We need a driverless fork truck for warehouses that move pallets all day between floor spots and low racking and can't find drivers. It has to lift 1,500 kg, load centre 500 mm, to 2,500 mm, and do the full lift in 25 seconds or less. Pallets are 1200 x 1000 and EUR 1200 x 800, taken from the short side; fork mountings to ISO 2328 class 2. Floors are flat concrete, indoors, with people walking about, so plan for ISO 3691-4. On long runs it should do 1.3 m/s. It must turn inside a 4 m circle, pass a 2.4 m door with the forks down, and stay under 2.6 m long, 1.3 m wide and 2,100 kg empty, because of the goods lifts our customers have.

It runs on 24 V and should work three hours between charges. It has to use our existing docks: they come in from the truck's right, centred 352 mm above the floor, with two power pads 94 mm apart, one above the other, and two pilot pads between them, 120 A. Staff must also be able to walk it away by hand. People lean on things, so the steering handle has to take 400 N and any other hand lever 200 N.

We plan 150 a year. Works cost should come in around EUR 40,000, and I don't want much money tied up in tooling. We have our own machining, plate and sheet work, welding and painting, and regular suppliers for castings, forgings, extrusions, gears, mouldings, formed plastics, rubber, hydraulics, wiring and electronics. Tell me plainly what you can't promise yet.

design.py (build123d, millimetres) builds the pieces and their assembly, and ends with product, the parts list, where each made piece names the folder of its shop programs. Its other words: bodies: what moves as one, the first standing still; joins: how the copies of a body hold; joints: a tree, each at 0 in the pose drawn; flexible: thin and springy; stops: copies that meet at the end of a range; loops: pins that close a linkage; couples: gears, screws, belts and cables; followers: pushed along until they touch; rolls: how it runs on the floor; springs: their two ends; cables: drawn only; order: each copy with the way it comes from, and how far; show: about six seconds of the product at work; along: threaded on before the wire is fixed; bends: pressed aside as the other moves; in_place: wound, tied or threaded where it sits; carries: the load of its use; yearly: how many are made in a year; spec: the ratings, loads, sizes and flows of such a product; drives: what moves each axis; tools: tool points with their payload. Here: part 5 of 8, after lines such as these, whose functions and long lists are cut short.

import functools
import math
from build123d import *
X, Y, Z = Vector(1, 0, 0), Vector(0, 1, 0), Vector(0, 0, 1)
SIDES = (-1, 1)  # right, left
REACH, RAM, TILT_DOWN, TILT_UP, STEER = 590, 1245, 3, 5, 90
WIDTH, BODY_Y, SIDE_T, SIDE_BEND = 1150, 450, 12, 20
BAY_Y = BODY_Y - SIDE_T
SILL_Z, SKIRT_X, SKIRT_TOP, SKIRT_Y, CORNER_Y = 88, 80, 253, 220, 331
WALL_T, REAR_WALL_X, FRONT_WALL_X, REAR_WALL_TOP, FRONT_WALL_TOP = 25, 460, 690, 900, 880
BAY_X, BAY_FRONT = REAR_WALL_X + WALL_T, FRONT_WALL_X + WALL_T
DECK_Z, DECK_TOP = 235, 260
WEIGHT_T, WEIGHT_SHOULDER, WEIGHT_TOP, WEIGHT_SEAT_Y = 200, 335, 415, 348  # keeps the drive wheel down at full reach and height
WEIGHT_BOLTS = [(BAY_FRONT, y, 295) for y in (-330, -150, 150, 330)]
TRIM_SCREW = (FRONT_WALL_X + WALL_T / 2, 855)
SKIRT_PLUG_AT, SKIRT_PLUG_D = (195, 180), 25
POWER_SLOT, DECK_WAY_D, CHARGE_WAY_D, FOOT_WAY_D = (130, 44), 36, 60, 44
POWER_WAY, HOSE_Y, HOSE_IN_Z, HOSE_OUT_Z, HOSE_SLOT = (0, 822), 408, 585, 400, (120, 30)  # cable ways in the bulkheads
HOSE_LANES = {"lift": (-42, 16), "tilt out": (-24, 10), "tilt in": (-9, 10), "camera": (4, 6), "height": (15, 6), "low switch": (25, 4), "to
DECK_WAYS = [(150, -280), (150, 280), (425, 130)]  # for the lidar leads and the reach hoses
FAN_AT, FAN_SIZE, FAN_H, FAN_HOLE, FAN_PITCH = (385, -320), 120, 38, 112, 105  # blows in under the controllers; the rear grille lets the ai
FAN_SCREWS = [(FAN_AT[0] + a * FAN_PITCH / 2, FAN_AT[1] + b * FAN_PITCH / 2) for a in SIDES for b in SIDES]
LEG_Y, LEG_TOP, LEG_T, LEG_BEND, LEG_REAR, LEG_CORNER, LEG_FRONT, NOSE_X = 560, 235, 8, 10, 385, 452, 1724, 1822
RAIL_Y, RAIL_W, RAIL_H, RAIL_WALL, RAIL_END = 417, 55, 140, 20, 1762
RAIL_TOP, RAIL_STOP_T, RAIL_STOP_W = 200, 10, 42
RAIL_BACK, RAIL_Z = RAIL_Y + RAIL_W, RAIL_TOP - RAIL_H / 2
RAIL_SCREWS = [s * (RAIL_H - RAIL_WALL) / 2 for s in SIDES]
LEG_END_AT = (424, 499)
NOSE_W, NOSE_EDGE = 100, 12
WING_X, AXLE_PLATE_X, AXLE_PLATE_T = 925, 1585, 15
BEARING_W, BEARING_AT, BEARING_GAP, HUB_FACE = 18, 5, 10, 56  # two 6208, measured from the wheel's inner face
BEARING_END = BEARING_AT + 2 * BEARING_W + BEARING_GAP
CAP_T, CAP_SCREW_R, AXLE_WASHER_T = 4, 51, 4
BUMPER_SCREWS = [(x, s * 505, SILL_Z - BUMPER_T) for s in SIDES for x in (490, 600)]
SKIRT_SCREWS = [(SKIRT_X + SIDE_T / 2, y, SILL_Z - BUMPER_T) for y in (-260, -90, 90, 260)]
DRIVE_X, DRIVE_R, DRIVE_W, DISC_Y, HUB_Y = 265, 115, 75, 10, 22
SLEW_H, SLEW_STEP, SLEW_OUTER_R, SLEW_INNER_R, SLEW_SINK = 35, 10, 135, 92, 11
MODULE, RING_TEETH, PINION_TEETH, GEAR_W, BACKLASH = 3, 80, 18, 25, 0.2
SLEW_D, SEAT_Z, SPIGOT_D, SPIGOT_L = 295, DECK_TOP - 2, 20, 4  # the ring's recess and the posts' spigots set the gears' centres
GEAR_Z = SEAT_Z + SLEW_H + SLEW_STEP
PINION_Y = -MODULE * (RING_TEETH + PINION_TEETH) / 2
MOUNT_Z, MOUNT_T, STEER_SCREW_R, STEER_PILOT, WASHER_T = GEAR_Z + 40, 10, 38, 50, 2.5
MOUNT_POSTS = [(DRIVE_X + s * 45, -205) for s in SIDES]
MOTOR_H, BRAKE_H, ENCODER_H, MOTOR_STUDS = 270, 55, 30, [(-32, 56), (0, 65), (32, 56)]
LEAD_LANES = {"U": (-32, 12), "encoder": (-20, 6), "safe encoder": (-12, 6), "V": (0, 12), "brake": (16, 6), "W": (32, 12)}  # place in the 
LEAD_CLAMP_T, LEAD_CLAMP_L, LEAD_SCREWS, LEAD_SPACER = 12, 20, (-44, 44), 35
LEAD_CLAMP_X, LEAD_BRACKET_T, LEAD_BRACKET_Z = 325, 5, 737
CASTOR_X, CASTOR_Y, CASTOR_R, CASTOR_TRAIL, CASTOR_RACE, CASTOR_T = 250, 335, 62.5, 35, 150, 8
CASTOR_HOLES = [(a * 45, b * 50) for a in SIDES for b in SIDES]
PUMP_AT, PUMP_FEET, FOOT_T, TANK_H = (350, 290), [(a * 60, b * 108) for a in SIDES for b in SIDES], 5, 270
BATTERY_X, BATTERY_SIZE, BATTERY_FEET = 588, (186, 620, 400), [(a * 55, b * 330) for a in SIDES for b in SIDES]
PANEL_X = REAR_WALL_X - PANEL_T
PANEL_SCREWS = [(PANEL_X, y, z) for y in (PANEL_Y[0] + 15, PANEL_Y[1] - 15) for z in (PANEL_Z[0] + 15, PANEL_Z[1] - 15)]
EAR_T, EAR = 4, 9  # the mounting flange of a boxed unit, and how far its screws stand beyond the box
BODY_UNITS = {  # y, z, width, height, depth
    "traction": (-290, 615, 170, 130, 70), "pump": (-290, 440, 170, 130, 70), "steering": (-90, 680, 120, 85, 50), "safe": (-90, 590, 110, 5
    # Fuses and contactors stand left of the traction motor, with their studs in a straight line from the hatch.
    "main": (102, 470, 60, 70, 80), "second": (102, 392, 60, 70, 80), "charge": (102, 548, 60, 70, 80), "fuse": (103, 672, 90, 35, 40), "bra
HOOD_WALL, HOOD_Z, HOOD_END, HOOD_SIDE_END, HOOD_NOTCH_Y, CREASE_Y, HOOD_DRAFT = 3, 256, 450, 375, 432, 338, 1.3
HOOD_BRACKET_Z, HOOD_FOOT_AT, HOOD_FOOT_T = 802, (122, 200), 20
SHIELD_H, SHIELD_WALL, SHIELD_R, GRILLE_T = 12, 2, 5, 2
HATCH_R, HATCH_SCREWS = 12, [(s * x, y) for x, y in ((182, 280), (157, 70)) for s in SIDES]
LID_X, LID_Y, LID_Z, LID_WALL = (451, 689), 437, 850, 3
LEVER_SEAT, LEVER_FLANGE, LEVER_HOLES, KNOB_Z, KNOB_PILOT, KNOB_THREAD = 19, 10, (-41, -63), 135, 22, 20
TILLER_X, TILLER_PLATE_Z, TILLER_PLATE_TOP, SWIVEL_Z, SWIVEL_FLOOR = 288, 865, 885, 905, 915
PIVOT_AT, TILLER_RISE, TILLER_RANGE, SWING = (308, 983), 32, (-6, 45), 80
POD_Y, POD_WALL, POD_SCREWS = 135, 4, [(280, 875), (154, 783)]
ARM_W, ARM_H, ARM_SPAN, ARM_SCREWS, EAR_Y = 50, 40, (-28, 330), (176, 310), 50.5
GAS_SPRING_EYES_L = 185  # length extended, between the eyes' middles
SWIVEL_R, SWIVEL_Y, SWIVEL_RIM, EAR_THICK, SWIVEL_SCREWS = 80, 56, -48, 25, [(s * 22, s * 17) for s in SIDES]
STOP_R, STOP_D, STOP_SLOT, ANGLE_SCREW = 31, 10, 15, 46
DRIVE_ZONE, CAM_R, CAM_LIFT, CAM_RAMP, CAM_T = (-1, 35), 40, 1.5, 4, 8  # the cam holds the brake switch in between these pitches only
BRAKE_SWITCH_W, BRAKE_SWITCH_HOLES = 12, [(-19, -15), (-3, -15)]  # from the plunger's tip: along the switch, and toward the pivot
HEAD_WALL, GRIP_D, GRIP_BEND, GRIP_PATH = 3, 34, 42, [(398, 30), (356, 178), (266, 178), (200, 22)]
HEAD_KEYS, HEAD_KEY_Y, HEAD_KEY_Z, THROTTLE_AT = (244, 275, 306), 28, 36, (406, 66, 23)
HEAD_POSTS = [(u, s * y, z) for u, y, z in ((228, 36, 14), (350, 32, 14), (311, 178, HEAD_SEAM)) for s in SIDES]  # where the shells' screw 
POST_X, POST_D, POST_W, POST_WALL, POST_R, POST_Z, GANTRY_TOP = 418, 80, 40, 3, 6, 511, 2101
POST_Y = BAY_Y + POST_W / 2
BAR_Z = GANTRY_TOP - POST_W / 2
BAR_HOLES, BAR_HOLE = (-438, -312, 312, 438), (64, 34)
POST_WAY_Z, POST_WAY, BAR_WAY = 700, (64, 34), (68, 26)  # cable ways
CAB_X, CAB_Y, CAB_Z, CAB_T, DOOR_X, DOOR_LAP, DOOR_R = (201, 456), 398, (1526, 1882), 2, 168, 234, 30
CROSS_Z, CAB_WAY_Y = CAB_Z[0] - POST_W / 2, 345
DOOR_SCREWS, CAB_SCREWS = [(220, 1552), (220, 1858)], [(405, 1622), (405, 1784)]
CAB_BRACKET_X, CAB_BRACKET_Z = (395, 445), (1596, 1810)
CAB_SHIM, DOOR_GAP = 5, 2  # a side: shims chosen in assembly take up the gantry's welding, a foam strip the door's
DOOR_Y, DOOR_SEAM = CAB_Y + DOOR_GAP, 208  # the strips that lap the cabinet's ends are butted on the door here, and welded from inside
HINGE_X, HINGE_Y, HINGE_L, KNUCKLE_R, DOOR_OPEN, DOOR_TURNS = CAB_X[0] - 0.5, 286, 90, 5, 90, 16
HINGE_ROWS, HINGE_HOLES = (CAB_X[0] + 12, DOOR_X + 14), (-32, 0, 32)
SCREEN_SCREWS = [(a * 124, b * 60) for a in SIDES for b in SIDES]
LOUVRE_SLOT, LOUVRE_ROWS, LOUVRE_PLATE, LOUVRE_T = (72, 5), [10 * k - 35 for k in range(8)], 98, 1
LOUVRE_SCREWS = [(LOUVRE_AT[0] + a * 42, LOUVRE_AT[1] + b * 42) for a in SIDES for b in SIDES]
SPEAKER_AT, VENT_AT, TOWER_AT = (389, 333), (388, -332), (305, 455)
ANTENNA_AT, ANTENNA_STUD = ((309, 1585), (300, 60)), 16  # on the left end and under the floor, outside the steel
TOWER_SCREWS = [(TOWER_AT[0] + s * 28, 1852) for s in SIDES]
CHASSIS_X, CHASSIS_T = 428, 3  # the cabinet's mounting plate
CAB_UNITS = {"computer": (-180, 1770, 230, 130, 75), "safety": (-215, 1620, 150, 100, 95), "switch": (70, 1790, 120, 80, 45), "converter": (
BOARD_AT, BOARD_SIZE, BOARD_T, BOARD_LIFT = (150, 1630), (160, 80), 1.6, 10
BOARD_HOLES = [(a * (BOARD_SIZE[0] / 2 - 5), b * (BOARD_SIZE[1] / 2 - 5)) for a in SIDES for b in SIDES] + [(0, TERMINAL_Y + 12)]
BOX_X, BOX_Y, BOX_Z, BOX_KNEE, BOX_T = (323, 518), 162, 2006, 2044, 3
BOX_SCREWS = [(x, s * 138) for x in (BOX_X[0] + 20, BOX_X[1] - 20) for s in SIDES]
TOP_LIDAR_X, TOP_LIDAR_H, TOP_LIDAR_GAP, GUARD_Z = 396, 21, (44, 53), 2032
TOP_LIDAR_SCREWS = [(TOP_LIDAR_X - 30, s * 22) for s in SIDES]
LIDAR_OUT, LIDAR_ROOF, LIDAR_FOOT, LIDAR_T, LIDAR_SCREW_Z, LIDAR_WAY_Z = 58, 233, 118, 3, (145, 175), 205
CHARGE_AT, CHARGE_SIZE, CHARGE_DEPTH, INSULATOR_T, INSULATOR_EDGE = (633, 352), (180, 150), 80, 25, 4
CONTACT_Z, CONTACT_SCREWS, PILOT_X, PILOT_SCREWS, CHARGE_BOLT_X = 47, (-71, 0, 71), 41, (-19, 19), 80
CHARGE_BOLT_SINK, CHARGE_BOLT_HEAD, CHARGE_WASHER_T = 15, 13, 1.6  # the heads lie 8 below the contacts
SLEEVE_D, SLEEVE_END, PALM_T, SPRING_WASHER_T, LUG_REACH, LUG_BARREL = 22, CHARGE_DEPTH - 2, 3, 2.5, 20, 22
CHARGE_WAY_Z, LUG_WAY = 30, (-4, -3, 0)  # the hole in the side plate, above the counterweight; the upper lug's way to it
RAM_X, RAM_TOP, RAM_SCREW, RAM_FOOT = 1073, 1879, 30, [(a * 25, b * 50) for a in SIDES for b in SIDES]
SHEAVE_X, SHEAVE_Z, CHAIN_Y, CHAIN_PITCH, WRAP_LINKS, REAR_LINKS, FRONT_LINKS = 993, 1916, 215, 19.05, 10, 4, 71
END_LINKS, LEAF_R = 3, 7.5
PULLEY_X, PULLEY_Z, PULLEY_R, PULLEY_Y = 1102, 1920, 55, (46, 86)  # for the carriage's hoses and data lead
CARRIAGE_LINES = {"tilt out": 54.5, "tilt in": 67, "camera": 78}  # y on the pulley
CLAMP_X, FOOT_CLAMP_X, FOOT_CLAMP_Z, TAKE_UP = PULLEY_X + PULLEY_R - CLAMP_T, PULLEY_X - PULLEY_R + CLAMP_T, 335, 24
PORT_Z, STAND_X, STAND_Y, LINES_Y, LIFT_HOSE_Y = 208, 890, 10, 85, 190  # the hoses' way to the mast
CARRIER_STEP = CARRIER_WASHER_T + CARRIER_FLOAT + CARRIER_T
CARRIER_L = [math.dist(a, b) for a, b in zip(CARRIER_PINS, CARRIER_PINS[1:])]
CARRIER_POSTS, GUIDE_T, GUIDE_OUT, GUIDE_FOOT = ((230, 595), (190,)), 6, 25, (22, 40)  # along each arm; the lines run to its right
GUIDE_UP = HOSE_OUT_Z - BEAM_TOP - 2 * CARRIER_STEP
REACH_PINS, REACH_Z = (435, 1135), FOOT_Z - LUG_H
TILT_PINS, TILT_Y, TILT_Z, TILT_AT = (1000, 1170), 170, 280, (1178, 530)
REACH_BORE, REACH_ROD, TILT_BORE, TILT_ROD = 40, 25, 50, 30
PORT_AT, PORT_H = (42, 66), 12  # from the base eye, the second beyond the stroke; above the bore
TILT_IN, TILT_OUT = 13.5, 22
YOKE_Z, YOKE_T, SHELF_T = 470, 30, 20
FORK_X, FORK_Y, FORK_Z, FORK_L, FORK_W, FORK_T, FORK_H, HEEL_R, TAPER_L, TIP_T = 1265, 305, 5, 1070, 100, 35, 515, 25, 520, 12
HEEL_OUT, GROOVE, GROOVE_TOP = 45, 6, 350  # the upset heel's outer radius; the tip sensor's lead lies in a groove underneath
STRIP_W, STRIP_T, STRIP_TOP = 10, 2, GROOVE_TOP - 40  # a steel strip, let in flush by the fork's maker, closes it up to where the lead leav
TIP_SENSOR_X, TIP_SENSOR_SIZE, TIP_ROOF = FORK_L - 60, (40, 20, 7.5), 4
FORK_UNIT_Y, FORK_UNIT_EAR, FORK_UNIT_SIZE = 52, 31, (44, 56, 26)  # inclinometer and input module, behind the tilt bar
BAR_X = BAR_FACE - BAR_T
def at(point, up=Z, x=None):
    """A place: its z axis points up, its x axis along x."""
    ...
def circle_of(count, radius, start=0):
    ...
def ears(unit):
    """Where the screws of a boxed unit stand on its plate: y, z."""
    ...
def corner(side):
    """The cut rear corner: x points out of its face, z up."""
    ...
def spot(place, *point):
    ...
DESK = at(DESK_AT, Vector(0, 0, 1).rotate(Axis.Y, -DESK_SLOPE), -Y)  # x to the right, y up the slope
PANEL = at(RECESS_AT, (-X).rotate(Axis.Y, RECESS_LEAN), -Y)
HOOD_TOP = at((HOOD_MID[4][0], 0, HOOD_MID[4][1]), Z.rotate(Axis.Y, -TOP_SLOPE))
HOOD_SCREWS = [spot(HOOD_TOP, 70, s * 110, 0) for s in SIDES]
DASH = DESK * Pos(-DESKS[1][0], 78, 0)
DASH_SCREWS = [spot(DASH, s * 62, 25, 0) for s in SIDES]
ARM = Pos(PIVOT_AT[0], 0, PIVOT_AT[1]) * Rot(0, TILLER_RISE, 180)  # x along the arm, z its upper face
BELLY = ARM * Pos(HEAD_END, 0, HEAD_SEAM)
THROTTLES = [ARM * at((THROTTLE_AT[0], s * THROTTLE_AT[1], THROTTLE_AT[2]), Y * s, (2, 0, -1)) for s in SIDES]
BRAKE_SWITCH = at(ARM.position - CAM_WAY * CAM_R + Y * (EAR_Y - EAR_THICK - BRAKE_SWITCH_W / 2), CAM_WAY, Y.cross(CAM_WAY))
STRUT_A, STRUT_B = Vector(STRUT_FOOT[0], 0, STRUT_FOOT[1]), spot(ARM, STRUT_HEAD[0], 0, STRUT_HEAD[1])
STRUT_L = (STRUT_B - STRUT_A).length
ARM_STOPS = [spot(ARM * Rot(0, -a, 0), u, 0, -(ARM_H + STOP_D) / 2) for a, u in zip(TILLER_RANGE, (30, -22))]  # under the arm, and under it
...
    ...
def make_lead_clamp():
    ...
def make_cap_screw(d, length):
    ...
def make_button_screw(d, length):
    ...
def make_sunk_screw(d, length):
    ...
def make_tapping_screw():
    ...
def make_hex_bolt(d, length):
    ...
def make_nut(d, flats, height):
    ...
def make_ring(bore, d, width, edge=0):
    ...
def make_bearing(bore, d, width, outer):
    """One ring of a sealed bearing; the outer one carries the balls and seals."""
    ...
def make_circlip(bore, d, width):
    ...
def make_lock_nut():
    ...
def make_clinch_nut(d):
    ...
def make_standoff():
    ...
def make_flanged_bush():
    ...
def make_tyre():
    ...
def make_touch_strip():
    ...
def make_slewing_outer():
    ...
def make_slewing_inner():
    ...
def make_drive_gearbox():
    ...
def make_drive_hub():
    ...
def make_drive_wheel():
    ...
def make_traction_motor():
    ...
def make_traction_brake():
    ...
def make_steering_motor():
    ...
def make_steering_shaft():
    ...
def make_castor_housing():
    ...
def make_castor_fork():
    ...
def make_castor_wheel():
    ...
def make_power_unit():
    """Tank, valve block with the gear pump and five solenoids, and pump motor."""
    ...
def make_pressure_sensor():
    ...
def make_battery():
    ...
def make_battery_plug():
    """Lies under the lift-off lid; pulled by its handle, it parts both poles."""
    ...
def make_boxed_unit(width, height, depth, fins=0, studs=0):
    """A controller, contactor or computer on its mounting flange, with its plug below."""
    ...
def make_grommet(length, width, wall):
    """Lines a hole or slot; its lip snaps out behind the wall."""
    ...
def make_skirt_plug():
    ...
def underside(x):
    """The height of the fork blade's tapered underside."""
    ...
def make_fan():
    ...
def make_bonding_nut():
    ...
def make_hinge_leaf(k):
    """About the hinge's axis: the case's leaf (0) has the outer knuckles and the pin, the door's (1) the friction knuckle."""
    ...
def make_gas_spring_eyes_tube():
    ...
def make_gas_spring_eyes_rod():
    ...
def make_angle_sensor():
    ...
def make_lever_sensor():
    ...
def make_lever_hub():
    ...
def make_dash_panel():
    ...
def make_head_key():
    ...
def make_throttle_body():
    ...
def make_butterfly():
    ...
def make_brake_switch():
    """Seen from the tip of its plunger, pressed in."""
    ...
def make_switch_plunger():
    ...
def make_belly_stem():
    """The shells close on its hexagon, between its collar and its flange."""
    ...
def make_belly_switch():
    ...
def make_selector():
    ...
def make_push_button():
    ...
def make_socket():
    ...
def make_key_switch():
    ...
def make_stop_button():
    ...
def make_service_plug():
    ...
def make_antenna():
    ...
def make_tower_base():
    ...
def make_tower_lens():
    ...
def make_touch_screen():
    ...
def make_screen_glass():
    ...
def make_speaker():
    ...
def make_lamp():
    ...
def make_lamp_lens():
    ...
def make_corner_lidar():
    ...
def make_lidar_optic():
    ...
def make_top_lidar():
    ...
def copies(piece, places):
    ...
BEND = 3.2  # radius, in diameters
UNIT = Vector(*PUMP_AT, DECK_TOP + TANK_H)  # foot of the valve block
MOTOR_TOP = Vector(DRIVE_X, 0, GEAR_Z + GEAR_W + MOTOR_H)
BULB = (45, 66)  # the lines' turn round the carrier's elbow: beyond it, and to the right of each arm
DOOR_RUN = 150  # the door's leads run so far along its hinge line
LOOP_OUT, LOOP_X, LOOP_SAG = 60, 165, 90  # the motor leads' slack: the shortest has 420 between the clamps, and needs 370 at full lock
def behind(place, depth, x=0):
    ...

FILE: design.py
def into_cabinet(x, y, side):
    z, up = CROSS_Z + 5 * side, CAB_WAY_Y + 7 * side
    return [(x, y, z), (x, up, z), (x, up, CAB_Z[0] + 40)]


def up_post(lane, row=-1):
    x, y, z = POST_X + 7.5 * lane, POST_Y - 5 * row, POST_WAY_Z + 5 * row
    return [(x, BAY_Y - 40, z), (x, y, z), *into_cabinet(x, y, row)]


def down_post(lane, z):
    x = POST_X + 7.5 * lane
    return [(x, POST_Y, z), *into_cabinet(x, POST_Y, 1)]


def to_front(key, x=REAR_WALL_X - 28):
    """Through both bulkheads, beside the battery."""
    h = HOSE_LANES[key][0]
    return [(x, HOSE_Y, HOSE_IN_Z + h), (545 + 0.64 * h, HOSE_Y, HOSE_IN_Z + h), (630 + 0.64 * h, HOSE_Y, HOSE_OUT_Z + h), (BAY_FRONT + 62, HOSE_Y, HOSE_OUT_Z + h)]


def over_carrier(key, y):
    """Through the guides of the long arm, round the elbow, back along the short arm and through the stand on the mast foot."""
    h, (beyond, out) = HOSE_LANES[key][0], BULB
    long, short = [lambda u, v, arm=arm: spot(arm, u, -v, GUIDE_UP + h) for arm in CARRIERS]
    (first, second), (third,) = CARRIER_POSTS
    return ["long carrier", long(first - 30, GUIDE_OUT), long(second + 40, GUIDE_OUT), long(CARRIER_L[0] - 30, out), long(CARRIER_L[0] + beyond, out), short(-beyond, out) + Z * CARRIER_STEP,
            "short carrier", short(third - 50, GUIDE_OUT), short(third + 30, GUIDE_OUT), "reach base", (STAND_X, STAND_Y - 30, HOSE_OUT_Z + h), (STAND_X, y, HOSE_OUT_Z + h)]


def valve(key, x):
    return (x, UNIT.Y + 55, HOSE_IN_Z + HOSE_LANES[key][0]), *to_front(key, x)


def wrap(x, y, z, radius):
    return ["inner mast", *[(x + u, y, z + v) for u, v in circle_of(8, radius / math.cos(math.pi / 8), 22.5)[3::-1]], "carriage"]


def to_carriage(key):
    """Under the mast foot, up through the clamp beside the lift cylinder, over the pulley and down through the clamp on the yoke."""
    y, x = CARRIAGE_LINES[key], PULLEY_X - PULLEY_R
    low = y + LINES_Y - sum(PULLEY_Y) / 2
    return [*over_carrier(key, low), (STAND_X, low, REACH_Z), (x, low, REACH_Z), (x, low, 195), (x, y, 290), (x, y, FOOT_CLAMP_Z), (x, y, RAM_TOP - 30), *wrap(PULLEY_X, y, PULLEY_Z, PULLEY_R), (PULLEY_X + PULLEY_R, y, YOKE_Z + 80), (PULLEY_X + PULLEY_R, y, YOKE_Z)]


def tilt_port(side, k, lean):
    x = TILT_PINS[0] + PORT_AT[k] + k * (TILT_IN + TILT_OUT)
    return Vector(x, side * TILT_Y, TILT_Z + TILT_BORE / 2 + PORT_H) + ((lean * 9 - Z * 3) if lean != Z else Vector()), lean


def from_corner(side):
    x, y = DECK_WAYS[side > 0]
    return [(spot(corner(side), LIDAR_OUT - 25, 0, LIDAR_WAY_Z), -Plane(corner(side)).x_dir), spot(corner(side), -40, 0, LIDAR_WAY_Z), (x + 5, y, LIDAR_WAY_Z), (x + 5, y, DECK_TOP + 35)]


def from_door(place, aside, x=0):
    """Up the back of the door and along its hinge line, where the lead twists as the door opens, into the case."""
    start = behind(place, 38, x)
    y, z = start[0].Y + aside, CAB_Z[1] - 30
    return ["door", start, (HINGE_X + 28, y, z), "frame", (HINGE_X + 60, y - DOOR_RUN, z)]


def to_door(place, aside, x=0):
    """The same way, from the case."""
    _, start, top, _, case = from_door(place, aside, x)
    return [case, "door", top, start]


def fork_unit(k, x, y):
    """A socket on the back of the inclinometer (0) or the input module (1)."""
    return spot(FORK_UNITS[k], x, y, FORK_UNIT_SIZE[2]), -X


def to_tip(side):
    """Across the carriage between the bars, and through the fork's duct."""
    fork, half, z = FORKS[side > 0], STRIP_T + GROOVE / 2, FORK_Z + GROOVE_TOP - 8 - 2 * side
    heel = [spot(fork, HEEL_OUT - FORK_T + u, 0, HEEL_OUT + v) for u, v in circle_of(16, (HEEL_OUT - half) / math.cos(math.pi / 16), 191.25)[:4]]
    return [(BAR_X - 40, FORK_UNIT_Y + 10 * side, z), (BAR_X + 12, FORK_UNIT_Y + 10 * side, z), (BAR_X + 12, side * FORK_Y, z), spot(fork, half - FORK_T, 0, z - FORK_Z - 20), *heel,
            *[spot(fork, x, 0, underside(x) + half) for x in (FORK_L - TAPER_L, FORK_L - TAPER_L + 20, TIP_SENSOR_X - 20)], spot(fork, TIP_SENSOR_X, 0, FORK_T - TIP_ROOF - 5)]


def from_motor(key):
    """From its terminal on the motor through the clamp over the steering axis, round the slack loop, and through the clamp before the controller."""
    u, (motor, fixed), half = LEAD_LANES[key][0], LEAD_CLAMPS, LEAD_CLAMP_L / 2
    if u in dict(MOTOR_STUDS):
        start = [MOTOR_TOP + (u, dict(MOTOR_STUDS)[u], 14)]
    elif key == "brake":
        start = [MOTOR_TOP + (u, 44, BRAKE_H)]
    else:
        start = [MOTOR_TOP + (u, y, BRAKE_H + 8) for y in (math.sqrt(29 ** 2 - u ** 2), 47)]
    rise = Vector(start[-1].X, start[-1].Y, motor.position.Z)
    first, last = spot(motor, u, -half, 0), spot(fixed, u, -half, 0)
    return ["steering", *start, rise, first, spot(motor, u, -LOOP_OUT, 0), "frame", (LOOP_X + u, last.Y, last.Z - LOOP_SAG), last - X * 35, last, spot(fixed, u, half, 0)]


def to_reach_port(k):
    x, y = DECK_WAYS[2]
    port, z = REACH_PINS[0] + PORT_AT[k] + k * REACH, REACH_Z + 14 * k
    mouth = REACH_BORE / 2 + PORT_H
    side = mouth + BEND * 10 + 1
    run = [(x - 7 + 14 * k, y, DECK_TOP + 60), (x - 7 + 14 * k, y, 190), (x - 30 + 14 * k, side, z)]
    return [*run, *[(560, side, z)] * k, ((port, mouth, REACH_Z), Y)]


HEAD_PLUG = (spot(BELLY, -14, 0, 0), -Plane(ARM).x_dir)
CHAIN_TOPS = [spot(p, 0, 0, END_LINKS * CHAIN_PITCH + LEAF_R) for p in ANCHORS]
LUG_ENDS = [spot(CHARGE_LUGS[0], LUG_REACH - 5 + LUG_BARREL, 0, 5), spot(CHARGE_LUGS[1], LUG_REACH, 0, LUG_BARREL)]  # minus, plus
PILOT_ENDS = [(spot(FACE, s * (PILOT_X + PILOT_SCREWS[0]), 0, -35), Y) for s in SIDES]


if __name__ == "__main__":
    assembly = Compound(children=[
        # Chassis
        Location() * make_right_side_plate(),  # Right side plate-1
        Location() * make_left_side_plate(),  # Left side plate-1
        Pos(SKIRT_X, 0, 0) * make_skirt_plate(),  # Skirt plate-1
        Pos(REAR_WALL_X, 0, 0) * make_rear_bulkhead(),  # Rear bulkhead-1
        Pos(FRONT_WALL_X, 0, 0) * make_front_bulkhead(),  # Front bulkhead-1
        Pos(0, 0, DECK_Z) * make_drive_deck(),  # Drive deck-1
        *copies(make_reach_lug(), [Pos(REACH_PINS[0], y, REACH_Z) for y in LUG_Y]),  # Reach lug
        *copies(make_lid_ledge(), [Pos(0, s * (BAY_Y - 10), LID_Z - 0.08) for s in SIDES]),  # Lid ledge
        *copies(make_hood_bracket(), [Pos(0, p.Y, 0) for p in HOOD_SCREWS]),  # Hood bracket
        *copies(make_clinch_nut(5), [at(p - Plane(HOOD_TOP).z_dir * (HOOD_WALL + 3), -Plane(HOOD_TOP).z_dir) for p in HOOD_SCREWS]),  # Hood nut
        *copies(make_cap_screw(6, 16), [at((REAR_WALL_X - 3, p.Y, HOOD_BRACKET_Z), -X) for p in HOOD_SCREWS]),  # Hood bracket screw
        *copies(make_reach_rail(), [at((BAY_FRONT, s * RAIL_BACK, RAIL_Z), -Y * s) for s in SIDES]),  # Reach rail
        *copies(make_rail_end_plate(), [Pos(RAIL_END, s * (RAIL_Y + RAIL_STOP_W / 2), RAIL_Z) for s in SIDES]),  # Rail end plate
        *copies(make_cap_screw(8, 20), [at((RAIL_END + RAIL_STOP_T, s * (RAIL_Y + RAIL_STOP_W / 2), RAIL_Z + z), X) for s in SIDES for z in RAIL_SCREWS]),  # Rail end screw
        *copies(make_leg_floor(), [Pos(0, 0, SILL_Z + LEG_T / 2) * Rot(90 - 90 * s, 0, 0) for s in SIDES]),  # Leg floor
        *copies(make_axle_plate(), [Pos(0, s * (RAIL_BACK + AXLE_PLATE_T / 2), 0) for s in SIDES]),  # Axle plate
        *copies(make_stub_axle(), WHEELS),  # Stub axle
        *copies(make_leg_end(), [at((LEG_END_AT[0], s * LEG_END_AT[1], SILL_Z), Z, (LEG_CORNER - LEG_REAR, s * (LEG_Y - BODY_Y - 8), 0)) for s in SIDES]),  # Leg end
        *copies(make_leg_strip(), [Pos(0, s * (BODY_Y + LEG_T / 2), 0) for s in SIDES]),  # Leg strip
        Location() * make_right_leg_cover(),  # Right leg cover-1
        Location() * make_left_leg_cover(),  # Left leg cover-1
        Pos(0, NOSE_W / 2 - LEG_Y, 0) * make_right_leg_nose(),  # Right leg nose-1
        Pos(0, LEG_Y - NOSE_W / 2, 0) * make_left_leg_nose(),  # Left leg nose-1
        Pos(FRONT_WALL_X, 0, 0) * make_counterweight(),  # Counterweight-1
        *copies(make_hex_bolt(16, 55), [at(p, X) for p in WEIGHT_BOLTS]),  # Counterweight bolt
        *copies(make_sunk_screw(10, 30), [at((TRIM_SCREW[0], s * BODY_Y, TRIM_SCREW[1]), Y * s) for s in SIDES]),  # Trim screw
        Pos(0, 0, SILL_Z) * make_bumper_plate(),  # Bumper plate-1
        Pos(0, 0, SILL_Z) * make_edge_rail(),  # Edge rail-1
        Pos(0, 0, SILL_Z) * make_touch_strip(),  # Touch strip-1
        *copies(make_button_screw(8, 16), [at(p, -Z) for p in BUMPER_SCREWS]),  # Bumper screw
        *copies(make_button_screw(6, 20), [at(p, -Z) for p in SKIRT_SCREWS]),  # Skirt screw
        *copies(make_grommet(DECK_WAY_D, DECK_WAY_D, DECK_TOP - DECK_Z), [Pos(x, y, DECK_TOP) for x, y in DECK_WAYS]),  # Deck grommet
        at((REAR_WALL_X, *POWER_WAY), -X, Y) * make_grommet(*POWER_SLOT, WALL_T),  # Power grommet-1
        CHARGE * Pos(0, CHARGE_WAY_Z, 0) * make_grommet(CHARGE_WAY_D, CHARGE_WAY_D, SIDE_T),  # Charge grommet-1
        at((SKIRT_X, *SKIRT_PLUG_AT), -X) * make_skirt_plug(),  # Skirt plug-1
        # Load wheels
        *copies(make_wheel_hub(), WHEELS),  # Wheel hub
        *copies(make_tyre(), WHEELS),  # Tyre
        *copies(make_bearing(40, 80, BEARING_W, True), [p * Pos(0, 0, BEARING_AT + k * (BEARING_W + BEARING_GAP)) for p in WHEELS for k in (0, 1)]),  # Wheel bearing outer ring
        *copies(make_bearing(40, 80, BEARING_W, False), [p * Pos(0, 0, BEARING_AT + k * (BEARING_W + BEARING_GAP)) for p in WHEELS for k in (0, 1)]),  # Wheel bearing inner ring
        *copies(make_bearing_spacer(), [p * Pos(0, 0, BEARING_AT + BEARING_W) for p in WHEELS]),  # Bearing spacer
        *copies(make_axle_washer(), [p * Pos(0, 0, BEARING_END) for p in WHEELS]),  # Axle washer
        *copies(make_lock_nut(), [p * Pos(0, 0, BEARING_END + AXLE_WASHER_T) for p in WHEELS]),  # Axle nut
        *copies(make_hub_cap(), [p * Pos(0, 0, HUB_FACE) for p in WHEELS]),  # Hub cap
        *copies(make_button_screw(6, 12), [p * Pos(x, y, HUB_FACE + CAP_T) for p in WHEELS for x, y in circle_of(3, CAP_SCREW_R)]),  # Hub cap screw
        # Drive, steering and castors
        Pos(DRIVE_X, 0, SEAT_Z) * make_slewing_outer(),  # Slewing outer ring-1
        Pos(DRIVE_X, 0, SEAT_Z) * make_slewing_inner(),  # Slewing inner ring-1
        *copies(make_cap_screw(10, 45), [Pos(DRIVE_X + x, y, SEAT_Z + SLEW_H - SLEW_SINK) for x, y in circle_of(8, SLEW_OUTER_R, 22.5)]),  # Slewing screw
        Pos(DRIVE_X, 0, 0) * make_drive_gearbox(),  # Drive gearbox-1
        at((DRIVE_X, HUB_Y, DRIVE_R), Y) * make_drive_hub(),  # Drive hub-1
        Pos(DRIVE_X, 0, GEAR_Z + GEAR_W) * make_traction_motor(),  # Traction motor-1
        Pos(DRIVE_X, 0, GEAR_Z + GEAR_W + MOTOR_H) * make_traction_brake(),  # Traction brake-1
        Pos(DRIVE_X, 0, GEAR_Z + GEAR_W + MOTOR_H + BRAKE_H) * make_ring(0, 58, ENCODER_H, 2),  # Traction encoder-1
        at((DRIVE_X, 0, DRIVE_R), Y) * make_drive_wheel(),  # Drive wheel-1
        *copies(make_cap_screw(12, 25), [at((DRIVE_X, 0, DRIVE_R), Y) * at((x, y, DISC_Y), -Z) for x, y in circle_of(5, 40)]),  # Wheel bolt
        Pos(DRIVE_X, 0, GEAR_Z) * make_ring_gear(),  # Ring gear-1
        *copies(make_cap_screw(10, 90), [Pos(DRIVE_X + x, y, GEAR_Z + GEAR_W) for x, y in circle_of(8, SLEW_INNER_R, 22.5)]),  # Ring gear screw
        Pos(DRIVE_X, PINION_Y, MOUNT_Z + MOUNT_T) * make_steering_motor(),  # Steering motor-1
        Pos(DRIVE_X, PINION_Y, MOUNT_Z + MOUNT_T) * make_steering_shaft(),  # Steering shaft-1
        Pos(DRIVE_X, PINION_Y, GEAR_Z) * make_steering_pinion(),  # Steering pinion-1
        Pos(DRIVE_X, PINION_Y, GEAR_Z - 1.6) * make_ring(6.4, 24, 1.6),  # Pinion washer-1
        at((DRIVE_X, PINION_Y, GEAR_Z - 1.6), -Z) * make_cap_screw(6, 16),  # Pinion screw-1
        Pos(DRIVE_X, PINION_Y, MOUNT_Z) * make_steering_mount(),  # Steering mount-1
        *copies(make_cap_screw(6, 20), [at((DRIVE_X + x, PINION_Y + y, MOUNT_Z), -Z) for x, y in circle_of(4, STEER_SCREW_R, 45)]),  # Steering motor screw
        *copies(make_mount_post(), [Pos(x, y, DECK_TOP) for x, y in MOUNT_POSTS]),  # Mount post
        *copies(make_ring(13, 24, WASHER_T), [Pos(x, y, MOUNT_Z + MOUNT_T) for x, y in MOUNT_POSTS]),  # Mount washer
        *copies(make_cap_screw(12, 120), [Pos(x, y, MOUNT_Z + MOUNT_T + WASHER_T) for x, y in MOUNT_POSTS]),  # Mount screw
        *copies(make_castor_housing(), [Pos(CASTOR_X, s * CASTOR_Y, 0) for s in SIDES]),  # Castor housing
        *copies(make_castor_fork(), [Pos(CASTOR_X, s * CASTOR_Y, 0) for s in SIDES]),  # Castor fork
        *copies(make_castor_wheel(), [at((CASTOR_X - CASTOR_TRAIL, s * CASTOR_Y, CASTOR_R), Y) for s in SIDES]),  # Castor wheel
        *copies(make_cap_screw(10, 30), [at((CASTOR_X + x, s * CASTOR_Y + y, DECK_Z - CASTOR_T), -Z) for s in SIDES for x, y in CASTOR_HOLES]),  # Castor screw
        # Hydraulic unit, battery and controllers
        Pos(*PUMP_AT, DECK_TOP) * make_power_unit(),  # Hydraulic unit-1
        *copies(make_cap_screw(8, 25), [Pos(PUMP_AT[0] + x, PUMP_AT[1] + y, DECK_TOP + FOOT_T) for x, y in PUMP_FEET]),  # Pump screw
        GAUGE * make_pressure_sensor(),  # Lift pressure sensor-1
        Pos(BATTERY_X, 0, WEIGHT_TOP) * make_battery(),  # Battery-1
        *copies(make_cap_screw(10, 20), [Pos(BATTERY_X + x, y, WEIGHT_TOP + FOOT_T) for x, y in BATTERY_FEET]),  # Battery screw
        BATTERY_PLUG * make_battery_plug(),  # Battery plug-1
        Pos(*FAN_AT, DECK_TOP) * make_fan(),  # Fan-1
        *copies(make_cap_screw(4, 45), [Pos(x, y, DECK_TOP + FAN_H) for x, y in FAN_SCREWS]),  # Fan screw
        Pos(PANEL_X, 0, 0) * make_controller_plate(),  # Controller plate-1
        *copies(make_cap_screw(8, 25), [at(p, -X) for p in PANEL_SCREWS]),  # Controller plate screw
        at((PANEL_X, *BODY_UNITS["traction"][:2]), -X, -Y) * make_boxed_unit(*BODY_UNITS["traction"][2:], studs=5),  # Traction controller-1
        at((PANEL_X, *BODY_UNITS["pump"][:2]), -X, -Y) * make_boxed_unit(*BODY_UNITS["pump"][2:], studs=4),  # Pump controller-1
        at((PANEL_X, *BODY_UNITS["steering"][:2]), -X, -Y) * make_boxed_unit(*BODY_UNITS["steering"][2:], studs=3),  # Steering controller-1
        *copies(make_boxed_unit(*BODY_UNITS["main"][2:], studs=2), [at((PANEL_X, *BODY_UNITS[key][:2]), -X, -Y) for key in ("main", "second")]),  # Main contactor
        at((PANEL_X, *BODY_UNITS["charge"][:2]), -X, -Y) * make_boxed_unit(*BODY_UNITS["charge"][2:], studs=2),  # Charge contactor-1
        at((PANEL_X, *BODY_UNITS["fuse"][:2]), -X, -Y) * make_boxed_unit(*BODY_UNITS["fuse"][2:], studs=2),  # Main fuse-1
        at((PANEL_X, *BODY_UNITS["branch"][:2]), -X, -Y) * make_boxed_unit(*BODY_UNITS["branch"][2:], studs=2),  # Steering fuse-1
        at((PANEL_X, *BODY_UNITS["safe"][:2]), -X, -Y) * make_boxed_unit(*BODY_UNITS["safe"][2:]),  # Safety module-1
        *copies(make_cap_screw(5, 10), [at((PANEL_X - EAR_T, *p), -X) for unit in BODY_UNITS.values() for p in ears(unit)]),  # Controller screw
        Location() * make_lead_bracket(),  # Lead bracket-1
        *copies(make_cap_screw(5, 12), [at((x - LEAD_BRACKET_T, y, z), -X) for x, y, z in LEAD_BRACKET_SCREWS]),  # Lead bracket screw
        *copies(make_ring(5.3, 10, LEAD_SPACER), [p * Pos(x, 0, -LEAD_RISE) for p in LEAD_CLAMPS for x in LEAD_SCREWS]),  # Lead clamp spacer
        *copies(make_lead_clamp(), [p * Rot(a, 0, 0) for p in LEAD_CLAMPS for a in (0, 180)]),  # Lead clamp
        *copies(make_cap_screw(5, 65), [p * Pos(x, 0, LEAD_CLAMP_T) for p in LEAD_CLAMPS for x in LEAD_SCREWS]),  # Lead clamp screw
        # Covers
        Location() * make_hood(),  # Hood-1
        *copies(make_button_screw(5, 10), [at(p, Plane(HOOD_TOP).z_dir) for p in HOOD_SCREWS]),  # Hood screw
        PANEL * make_rear_panel(),  # Rear panel-1
        PANEL * Pos(0, 0, GRILLE_T + 0.15) * make_rear_shield(),  # Rear shield-1
        *copies(make_bonding_nut(), [PANEL * at((x, y, -HOOD_WALL), -Z) for x, y in HATCH_SCREWS]),  # Hatch nut
        *copies(make_button_screw(4, 10), [PANEL * Pos(x, y, GRILLE_T) for x, y in HATCH_SCREWS]),  # Hatch screw
        *copies(make_hood_foot(), [Pos(0, s * HOOD_FOOT_AT[1], 0) for s in SIDES]),  # Hood foot
        DASH * make_dash_panel(),  # Dash panel-1
        *copies(make_button_screw(4, 10), [at(p - Plane(DESK).z_dir * HOOD_WALL, -Plane(DESK).z_dir) for p in DASH_SCREWS]),  # Dash screw
        Location() * make_battery_lid(),  # Battery lid-1

        *copies(make_lever_sensor(), [Pos(p.position) for p in LEVERS]),  # Lever sensor
        *copies(make_lever_hub(), LEVERS),  # Lever hub
        *copies(make_cap_screw(8, 20), [at(p, -X) for p in LEVER_SCREWS]),  # Lever sensor screw
        *copies(make_lever_rod(), LEVERS),  # Lever rod
        *copies(make_lever_knob(), [p * Pos(0, 0, KNOB_Z) for p in LEVERS]),  # Lever knob
        # Tiller
        Pos(0, 0, TILLER_PLATE_Z) * make_tiller_plate(),  # Tiller plate-1
        *copies(make_cap_screw(10, 45), [at(p, X) for p in TILLER_BOLTS]),  # Tiller plate screw
        Pos(TILLER_X, 0, TILLER_PLATE_TOP) * make_flanged_bush(),  # Spindle bush-1
        Pos(TILLER_X, 0, TILLER_PLATE_TOP) * make_tiller_spindle(),  # Tiller spindle-1
        Pos(TILLER_X, 0, TILLER_PLATE_Z - 1.35) * make_circlip(19, 27, 1.2),  # Spindle circlip-1
        Pos(TILLER_X - STOP_R, 0, SWIVEL_Z - 30.5) * make_ring(0, STOP_D + 0.01, 30, 0.8),  # Stop peg-1
        Pos(TILLER_X, 0, TILLER_PLATE_Z) * make_angle_sensor(),  # Tiller angle sensor-1
        Pos(TILLER_X, 0, TILLER_PLATE_Z - 7.5) * make_ring(20, 31.8, 5.5),  # Angle sensor rotor-1
        *copies(make_cap_screw(4, 10), [at((TILLER_X + s * ANGLE_SCREW, 0, TILLER_PLATE_Z - 3), -Z) for s in SIDES]),  # Angle sensor screw
        Location() * make_right_tiller_pod(),  # Right tiller pod-1
        Location() * make_left_tiller_pod(),  # Left tiller pod-1
        *copies(make_pod_side(), [Pos(0, s * (POD_Y - POD_WALL / 2), 0) for s in SIDES]),  # Pod side
        at((POD_SCREWS[1][0], 0, POD_SCREWS[1][1]), Y) * make_pod_spacer(),  # Pod spacer-1
        *copies(make_button_screw(5, 12), [at((x, s * POD_Y, z), Y * s) for x, z in POD_SCREWS for s in SIDES]),  # Pod screw
        Pos(TILLER_X, 0, SWIVEL_Z) * make_swivel_base(),  # Swivel base-1
        Pos(TILLER_X, 0, SWIVEL_FLOOR) * make_swivel_rim(),  # Swivel rim-1
        Pos(0, EAR_THICK / 2 - EAR_Y, 0) * make_swivel_ear(),  # Swivel ear-1
        Pos(0, EAR_Y - EAR_THICK / 2, 0) * make_switch_ear(),  # Switch ear-1
        BRAKE_SWITCH * make_brake_switch(),  # Brake switch-1
        BRAKE_SWITCH * make_switch_plunger(),  # Brake switch plunger-1
        *copies(make_cap_screw(4, 35), [at((p.X, EAR_Y, p.Z), Y) for p in (spot(BRAKE_SWITCH, x, 0, z) for x, z in BRAKE_SWITCH_HOLES)]),  # Brake switch screw
        *copies(make_strut_lug(), [p * Pos(0, s * 7.4, 0) for p in (Pos(STRUT_A), at(STRUT_B, -Plane(ARM).z_dir, Plane(ARM).x_dir)) for s in SIDES]),  # Strut lug
        *copies(make_cap_screw(6, 25), [Pos(TILLER_X + x, y, SWIVEL_FLOOR) for x, y in SWIVEL_SCREWS]),  # Swivel screw
        at((PIVOT_AT[0], 0, PIVOT_AT[1]), Y) * make_tiller_pin(),  # Tiller pin-1
        *copies(make_pivot_cap(), [at((PIVOT_AT[0], s * EAR_Y, PIVOT_AT[1]), Y * s) for s in SIDES]),  # Pivot cap
        *copies(make_button_screw(5, 12), [at((PIVOT_AT[0], s * (EAR_Y + CAP_T + 1), PIVOT_AT[1]), Y * s) for s in SIDES]),  # Pivot screw
        ARM * make_tiller_arm(),  # Tiller arm-1
        ARM * Pos(0, 3 + (CAM_T - ARM_W) / 2, 0) * make_tiller_cam(),  # Tiller cam-1
        ARM * Pos(0, 0, 3 - ARM_H / 2) * make_nut_bar(),  # Nut bar-1
        ARM * make_lower_head_shell(),  # Lower head shell-1
        ARM * make_upper_head_shell(),  # Upper head shell-1
        *copies(make_cap_screw(6, 16), [ARM * at((x, 0, -ARM_H / 2 - HEAD_WALL), -Z) for x in ARM_SCREWS]),  # Head screw
        *copies(make_tapping_screw(), [ARM * at((u, y, z - HEAD_WALL), -Z) for u, y, z in HEAD_POSTS]),  # Shell screw
        *copies(make_head_key(), [ARM * Pos(u, s * HEAD_KEY_Y, HEAD_KEY_Z) for u in HEAD_KEYS for s in SIDES]),  # Head key
        *copies(make_nut(12, 15, 3), [ARM * Pos(u, s * HEAD_KEY_Y, HEAD_KEY_Z - HEAD_WALL - 3) for u in HEAD_KEYS for s in SIDES]),  # Key nut
        *copies(make_throttle_body(), THROTTLES),  # Throttle body
        *copies(make_butterfly(), THROTTLES),  # Throttle butterfly
        BELLY * make_belly_stem(),  # Belly stem-1
        BELLY * make_belly_switch(),  # Belly switch-1
        at(STRUT_A, Y, STRUT_B - STRUT_A) * make_gas_spring_eyes_tube(),  # Gas spring tube-1
        at(STRUT_A, Y, STRUT_B - STRUT_A) * Pos(STRUT_L - GAS_SPRING_EYES_L, 0, 0) * make_gas_spring_eyes_rod(),  # Gas spring rod-1
        *copies(make_ring(0, 6, 24, 0.5), [at(p - Y * 12, Y) for p in (STRUT_A, STRUT_B)]),  # Strut pin
        *copies(make_ring(0, STOP_D + 0.01, 40, 0.8), [at(p + Y * s * (EAR_Y - 40), Y * s) for p in ARM_STOPS for s in SIDES]),  # Arm stop pin
        # Gantry
        *copies(make_post(), [at((POST_X, s * POST_Y, POST_Z), Y * s, Z) for s in SIDES]),  # Post
        at((POST_X, 0, BAR_Z), Z, Y) * make_crossbar(),  # Crossbar-1
        at((POST_X, 0, CROSS_Z), Z, Y) * make_cabinet_rail(),  # Cabinet rail-1
        *copies(make_cabinet_bracket(), [at((CAB_BRACKET_X[1], s * (BAY_Y + CAB_Y + CAB_SHIM) / 2, sum(CAB_BRACKET_Z) / 2), -X, Z * s) for s in SIDES]),  # Cabinet bracket
        Location() * make_sensor_tray(),  # Sensor tray-1
        *copies(make_sensor_apron(), [Pos(BOX_X[0], 0, 0), Pos(BOX_X[1], 0, 0) * Rot(0, 0, 180)]),  # Sensor apron
        *copies(make_clinch_nut(4), [at((x, y, GANTRY_TOP - BOX_T), -Z) for x, y in BOX_SCREWS]),  # Sensor lid nut
        at((POST_X, BAY_Y, POST_WAY_Z), -Y, X) * make_grommet(*POST_WAY, POST_WALL),  # Post grommet-1
        Pos(POST_X, CAB_WAY_Y, CAB_Z[0] + CAB_T) * make_grommet(*BAR_HOLE, CAB_T + POST_WALL),  # Cabinet grommet-1
        Pos(0, 0, GANTRY_TOP) * make_sensor_lid(),  # Sensor lid-1
        *copies(make_sunk_screw(4, 10), [Pos(x, y, GANTRY_TOP + BOX_T) for x, y in BOX_SCREWS]),  # Sensor lid screw
        Pos(TOP_LIDAR_X, 0, GANTRY_TOP + BOX_T) * make_top_lidar(),  # Navigation lidar-1
        *copies(make_cap_screw(4, 10), [at((x, y, GANTRY_TOP), -Z) for x, y in TOP_LIDAR_SCREWS]),  # Navigation lidar screw
        Pos(BOX_X[0], 0, GUARD_Z) * make_lamp_guard(),  # Lamp guard-1
        *copies(make_lamp(), LAMPS),  # Warning lamp
        *copies(make_lamp_lens(), LAMPS),  # Warning lamp lens
        *copies(make_nut(10, 16, 5), [p * Pos(0, 0, -wall - 5) for p, wall in zip(LAMPS, (POST_WALL, POST_WALL, 2 * BOX_T))]),  # Lamp nut
        # Cabinet
        Location() * make_cabinet_shell(),  # Cabinet shell-1
        Pos(0, CAB_T / 2 - CAB_Y, 0) * make_right_cabinet_end(),  # Right cabinet end-1
        Pos(0, CAB_Y - CAB_T / 2, 0) * make_left_cabinet_end(),  # Left cabinet end-1
        Pos(0, -CAB_Y, 0) * make_louvre_plate(),  # Louvre plate-1
        *copies(make_button_screw(4, 8), [at((x, -CAB_Y - LOUVRE_T, z), -Y) for x, z in LOUVRE_SCREWS]),  # Louvre screw
        *copies(make_nut(4, 7, 3.2), [at((x, CAB_T - CAB_Y, z), Y) for x, z in LOUVRE_SCREWS]),  # Louvre nut
        Location() * make_mounting_plate(),  # Mounting plate-1
        *copies(make_clinch_nut(5), [at((x + CHASSIS_T, y, z), X) for x, y, z in UNIT_SCREWS]),  # Unit nut
        *copies(make_clinch_nut(5), [at((x, s * (CAB_Y - CAB_T), z), -Y * s) for s in SIDES for x, z in DOOR_SCREWS]),  # Door nut
        *copies(make_cabinet_shim(), [Pos(0, s * (CAB_Y + CAB_SHIM / 2), 0) for s in SIDES]),  # Cabinet shim
        *copies(make_cap_screw(5, 12), [at((x, s * (CAB_Y - CAB_T), z), -Y * s) for s in SIDES for x, z in CAB_SCREWS]),  # Cabinet screw
        at((CHASSIS_X, *CAB_UNITS["computer"][:2]), -X, -Y) * make_boxed_unit(*CAB_UNITS["computer"][2:], fins=14),  # Navigation computer-1
        at((CHASSIS_X, *CAB_UNITS["safety"][:2]), -X, -Y) * make_boxed_unit(*CAB_UNITS["safety"][2:]),  # Safety controller-1
        at((CHASSIS_X, *CAB_UNITS["switch"][:2]), -X, -Y) * make_boxed_unit(*CAB_UNITS["switch"][2:], studs=2),  # Network switch-1
        at((CHASSIS_X, *CAB_UNITS["converter"][:2]), -X, -Y) * make_boxed_unit(*CAB_UNITS["converter"][2:], fins=8),  # Converter-1
        *copies(make_cap_screw(5, 10), [at((x - EAR_T, y, z), -X) for x, y, z in UNIT_SCREWS]),  # Cabinet unit screw
        *copies(make_standoff(), [BOARD * Pos(x, y, -BOARD_LIFT) for x, y in BOARD_HOLES]),  # Standoff
        BOARD * make_interface_board(),  # Interface board-1
        *copies(make_cap_screw(3, 6), [BOARD * Pos(x, y, BOARD_T) for x, y in BOARD_HOLES]),  # Board screw
        Location() * make_cabinet_door(),  # Cabinet door-1
        *copies(make_door_lap(), [Pos(0, s * (DOOR_Y + CAB_T / 2), 0) for s in SIDES]),  # Door lap
        Pos(0, 0, CAB_Z[0] + CAB_T) * make_door_cap(),  # Door cap-1
        Pos(0, 0, CAB_Z[1]) * make_hinge_cap(),  # Hinge cap-1
        *copies(make_hinge_leaf(0), HINGES),  # Case hinge leaf
        *copies(make_hinge_leaf(1), HINGES),  # Door hinge leaf
        *copies(make_button_screw(5, 6), [Pos(x, s * HINGE_Y + y, CAB_Z[1]) for x in HINGE_ROWS for s in SIDES for y in HINGE_HOLES]),  # Hinge screw
        *copies(make_door_seal(), [Pos(0, s * (CAB_Y + DOOR_GAP / 2), 0) for s in SIDES]),  # Door seal
        *copies(make_button_screw(5, 12), DOOR_BOLTS),  # Door screw
        SCREEN * make_touch_screen(),  # Touch screen-1
        SCREEN * make_screen_glass(),  # Screen glass-1
        *copies(make_cap_screw(4, 6), [SCREEN * at((x, y, -CAB_T), -Z) for x, y in SCREEN_SCREWS]),  # Screen screw
        KEYS[0] * make_selector(),  # Mode selector-1
        KEYS[1] * make_push_button(),  # Reset button-1
        KEYS[2] * make_socket(),  # USB socket-1
        KEYS[3] * make_key_switch(),  # Key switch-1
        *copies(make_stop_button(), STOP_BUTTONS),  # Stop button
        PLUG * make_service_plug(),  # Service plug-1
        Location() * make_tower_bracket(),  # Tower bracket-1
        *copies(make_clinch_nut(5), [at((x, CAB_Y + 3, z), Y) for x, z in TOWER_SCREWS]),  # Tower nut
        *copies(make_cap_screw(5, 8), [at((x, CAB_Y - CAB_T, z), -Y) for x, z in TOWER_SCREWS]),  # Tower screw
        at((TOWER_AT[0], CAB_Y, 1825), Y) * make_grommet(10.5, 10.5, CAB_T),  # Tower grommet-1
        Pos(*TOWER_AT, CAB_Z[1]) * make_tower_base(),  # Signal tower-1
        Pos(*TOWER_AT, CAB_Z[1]) * make_tower_lens(),  # Signal tower lens-1
        *copies(make_nut(22, 27, 5), [p * Pos(0, 0, -CAB_T - 5) for p in (*KEYS, *STOP_BUTTONS, PLUG)] + [Pos(*TOWER_AT, CAB_Z[1] - 8)]),  # Panel nut
        Pos(*SPEAKER_AT, CAB_Z[1]) * make_speaker(),  # Loudspeaker-1
        *copies(make_cap_screw(4, 10), [at((SPEAKER_AT[0] + s * 34, SPEAKER_AT[1] + s * 34, CAB_Z[1] - CAB_T), -Z) for s in SIDES]),  # Loudspeaker screw
        *copies(make_antenna(), ANTENNAS),  # Antenna
        *copies(make_nut(ANTENNA_STUD, 20, 4), [p * Pos(0, 0, -CAB_T - 4) for p in ANTENNAS]),  # Antenna nut
        # Corner lidars and charging block
        *copies(make_lidar_bracket(), [corner(s) for s in SIDES]),  # Lidar bracket
        *copies(make_lidar_hood(), [corner(s) for s in SIDES]),  # Lidar hood
        *copies(make_button_screw(6, 12), [corner(s) * at((LIDAR_T, 0, z), X) for s in SIDES for z in LIDAR_SCREW_Z]),  # Lidar bracket screw
        *copies(make_grommet(14, 14, LIDAR_T + SIDE_T), [corner(s) * at((LIDAR_T, 0, LIDAR_WAY_Z), X) for s in SIDES]),  # Lidar grommet
        *copies(make_corner_lidar(), [corner(s) * Pos(LIDAR_OUT, 0, LIDAR_ROOF - LIDAR_T) for s in SIDES]),  # Corner lidar
        *copies(make_lidar_optic(), [corner(s) * Pos(LIDAR_OUT, 0, LIDAR_ROOF - LIDAR_T) for s in SIDES]),  # Corner lidar optic
        *copies(make_button_screw(4, 12), [corner(s) * Pos(LIDAR_OUT, k * 16, LIDAR_ROOF + LIDAR_T) for s in SIDES for k in SIDES]),  # Lidar screw
        CHARGE * make_charge_housing(),  # Charge housing-1
        CHARGE * Pos(0, 0, CHARGE_DEPTH) * make_charge_insulator(),  # Charge insulator-1
        *copies(make_ring(6.4, 12, CHARGE_DEPTH), [CHARGE * Pos(s * CHARGE_BOLT_X, 0, 0) for s in SIDES]),  # Charge block spacer
        *copies(make_ring(6.4, 12, CHARGE_WASHER_T), [CHARGE * Pos(s * CHARGE_BOLT_X, 0, CHARGE_DEPTH + INSULATOR_T - CHARGE_BOLT_SINK) for s in SIDES]),  # Charge block washer
        *copies(make_cap_screw(6, 100), [CHARGE * Pos(s * CHARGE_BOLT_X, 0, CHARGE_DEPTH + INSULATOR_T - CHARGE_BOLT_SINK + CHARGE_WASHER_T) for s in SIDES]),  # Charge block screw
        *copies(make_charge_contact(), [FACE * Pos(0, s * CONTACT_Z, 0) for s in SIDES]),  # Charge contact
        *copies(make_pilot_contact(), [FACE * at((s * PILOT_X, 0, 0), Z, X * s) for s in SIDES]),  # Pilot contact
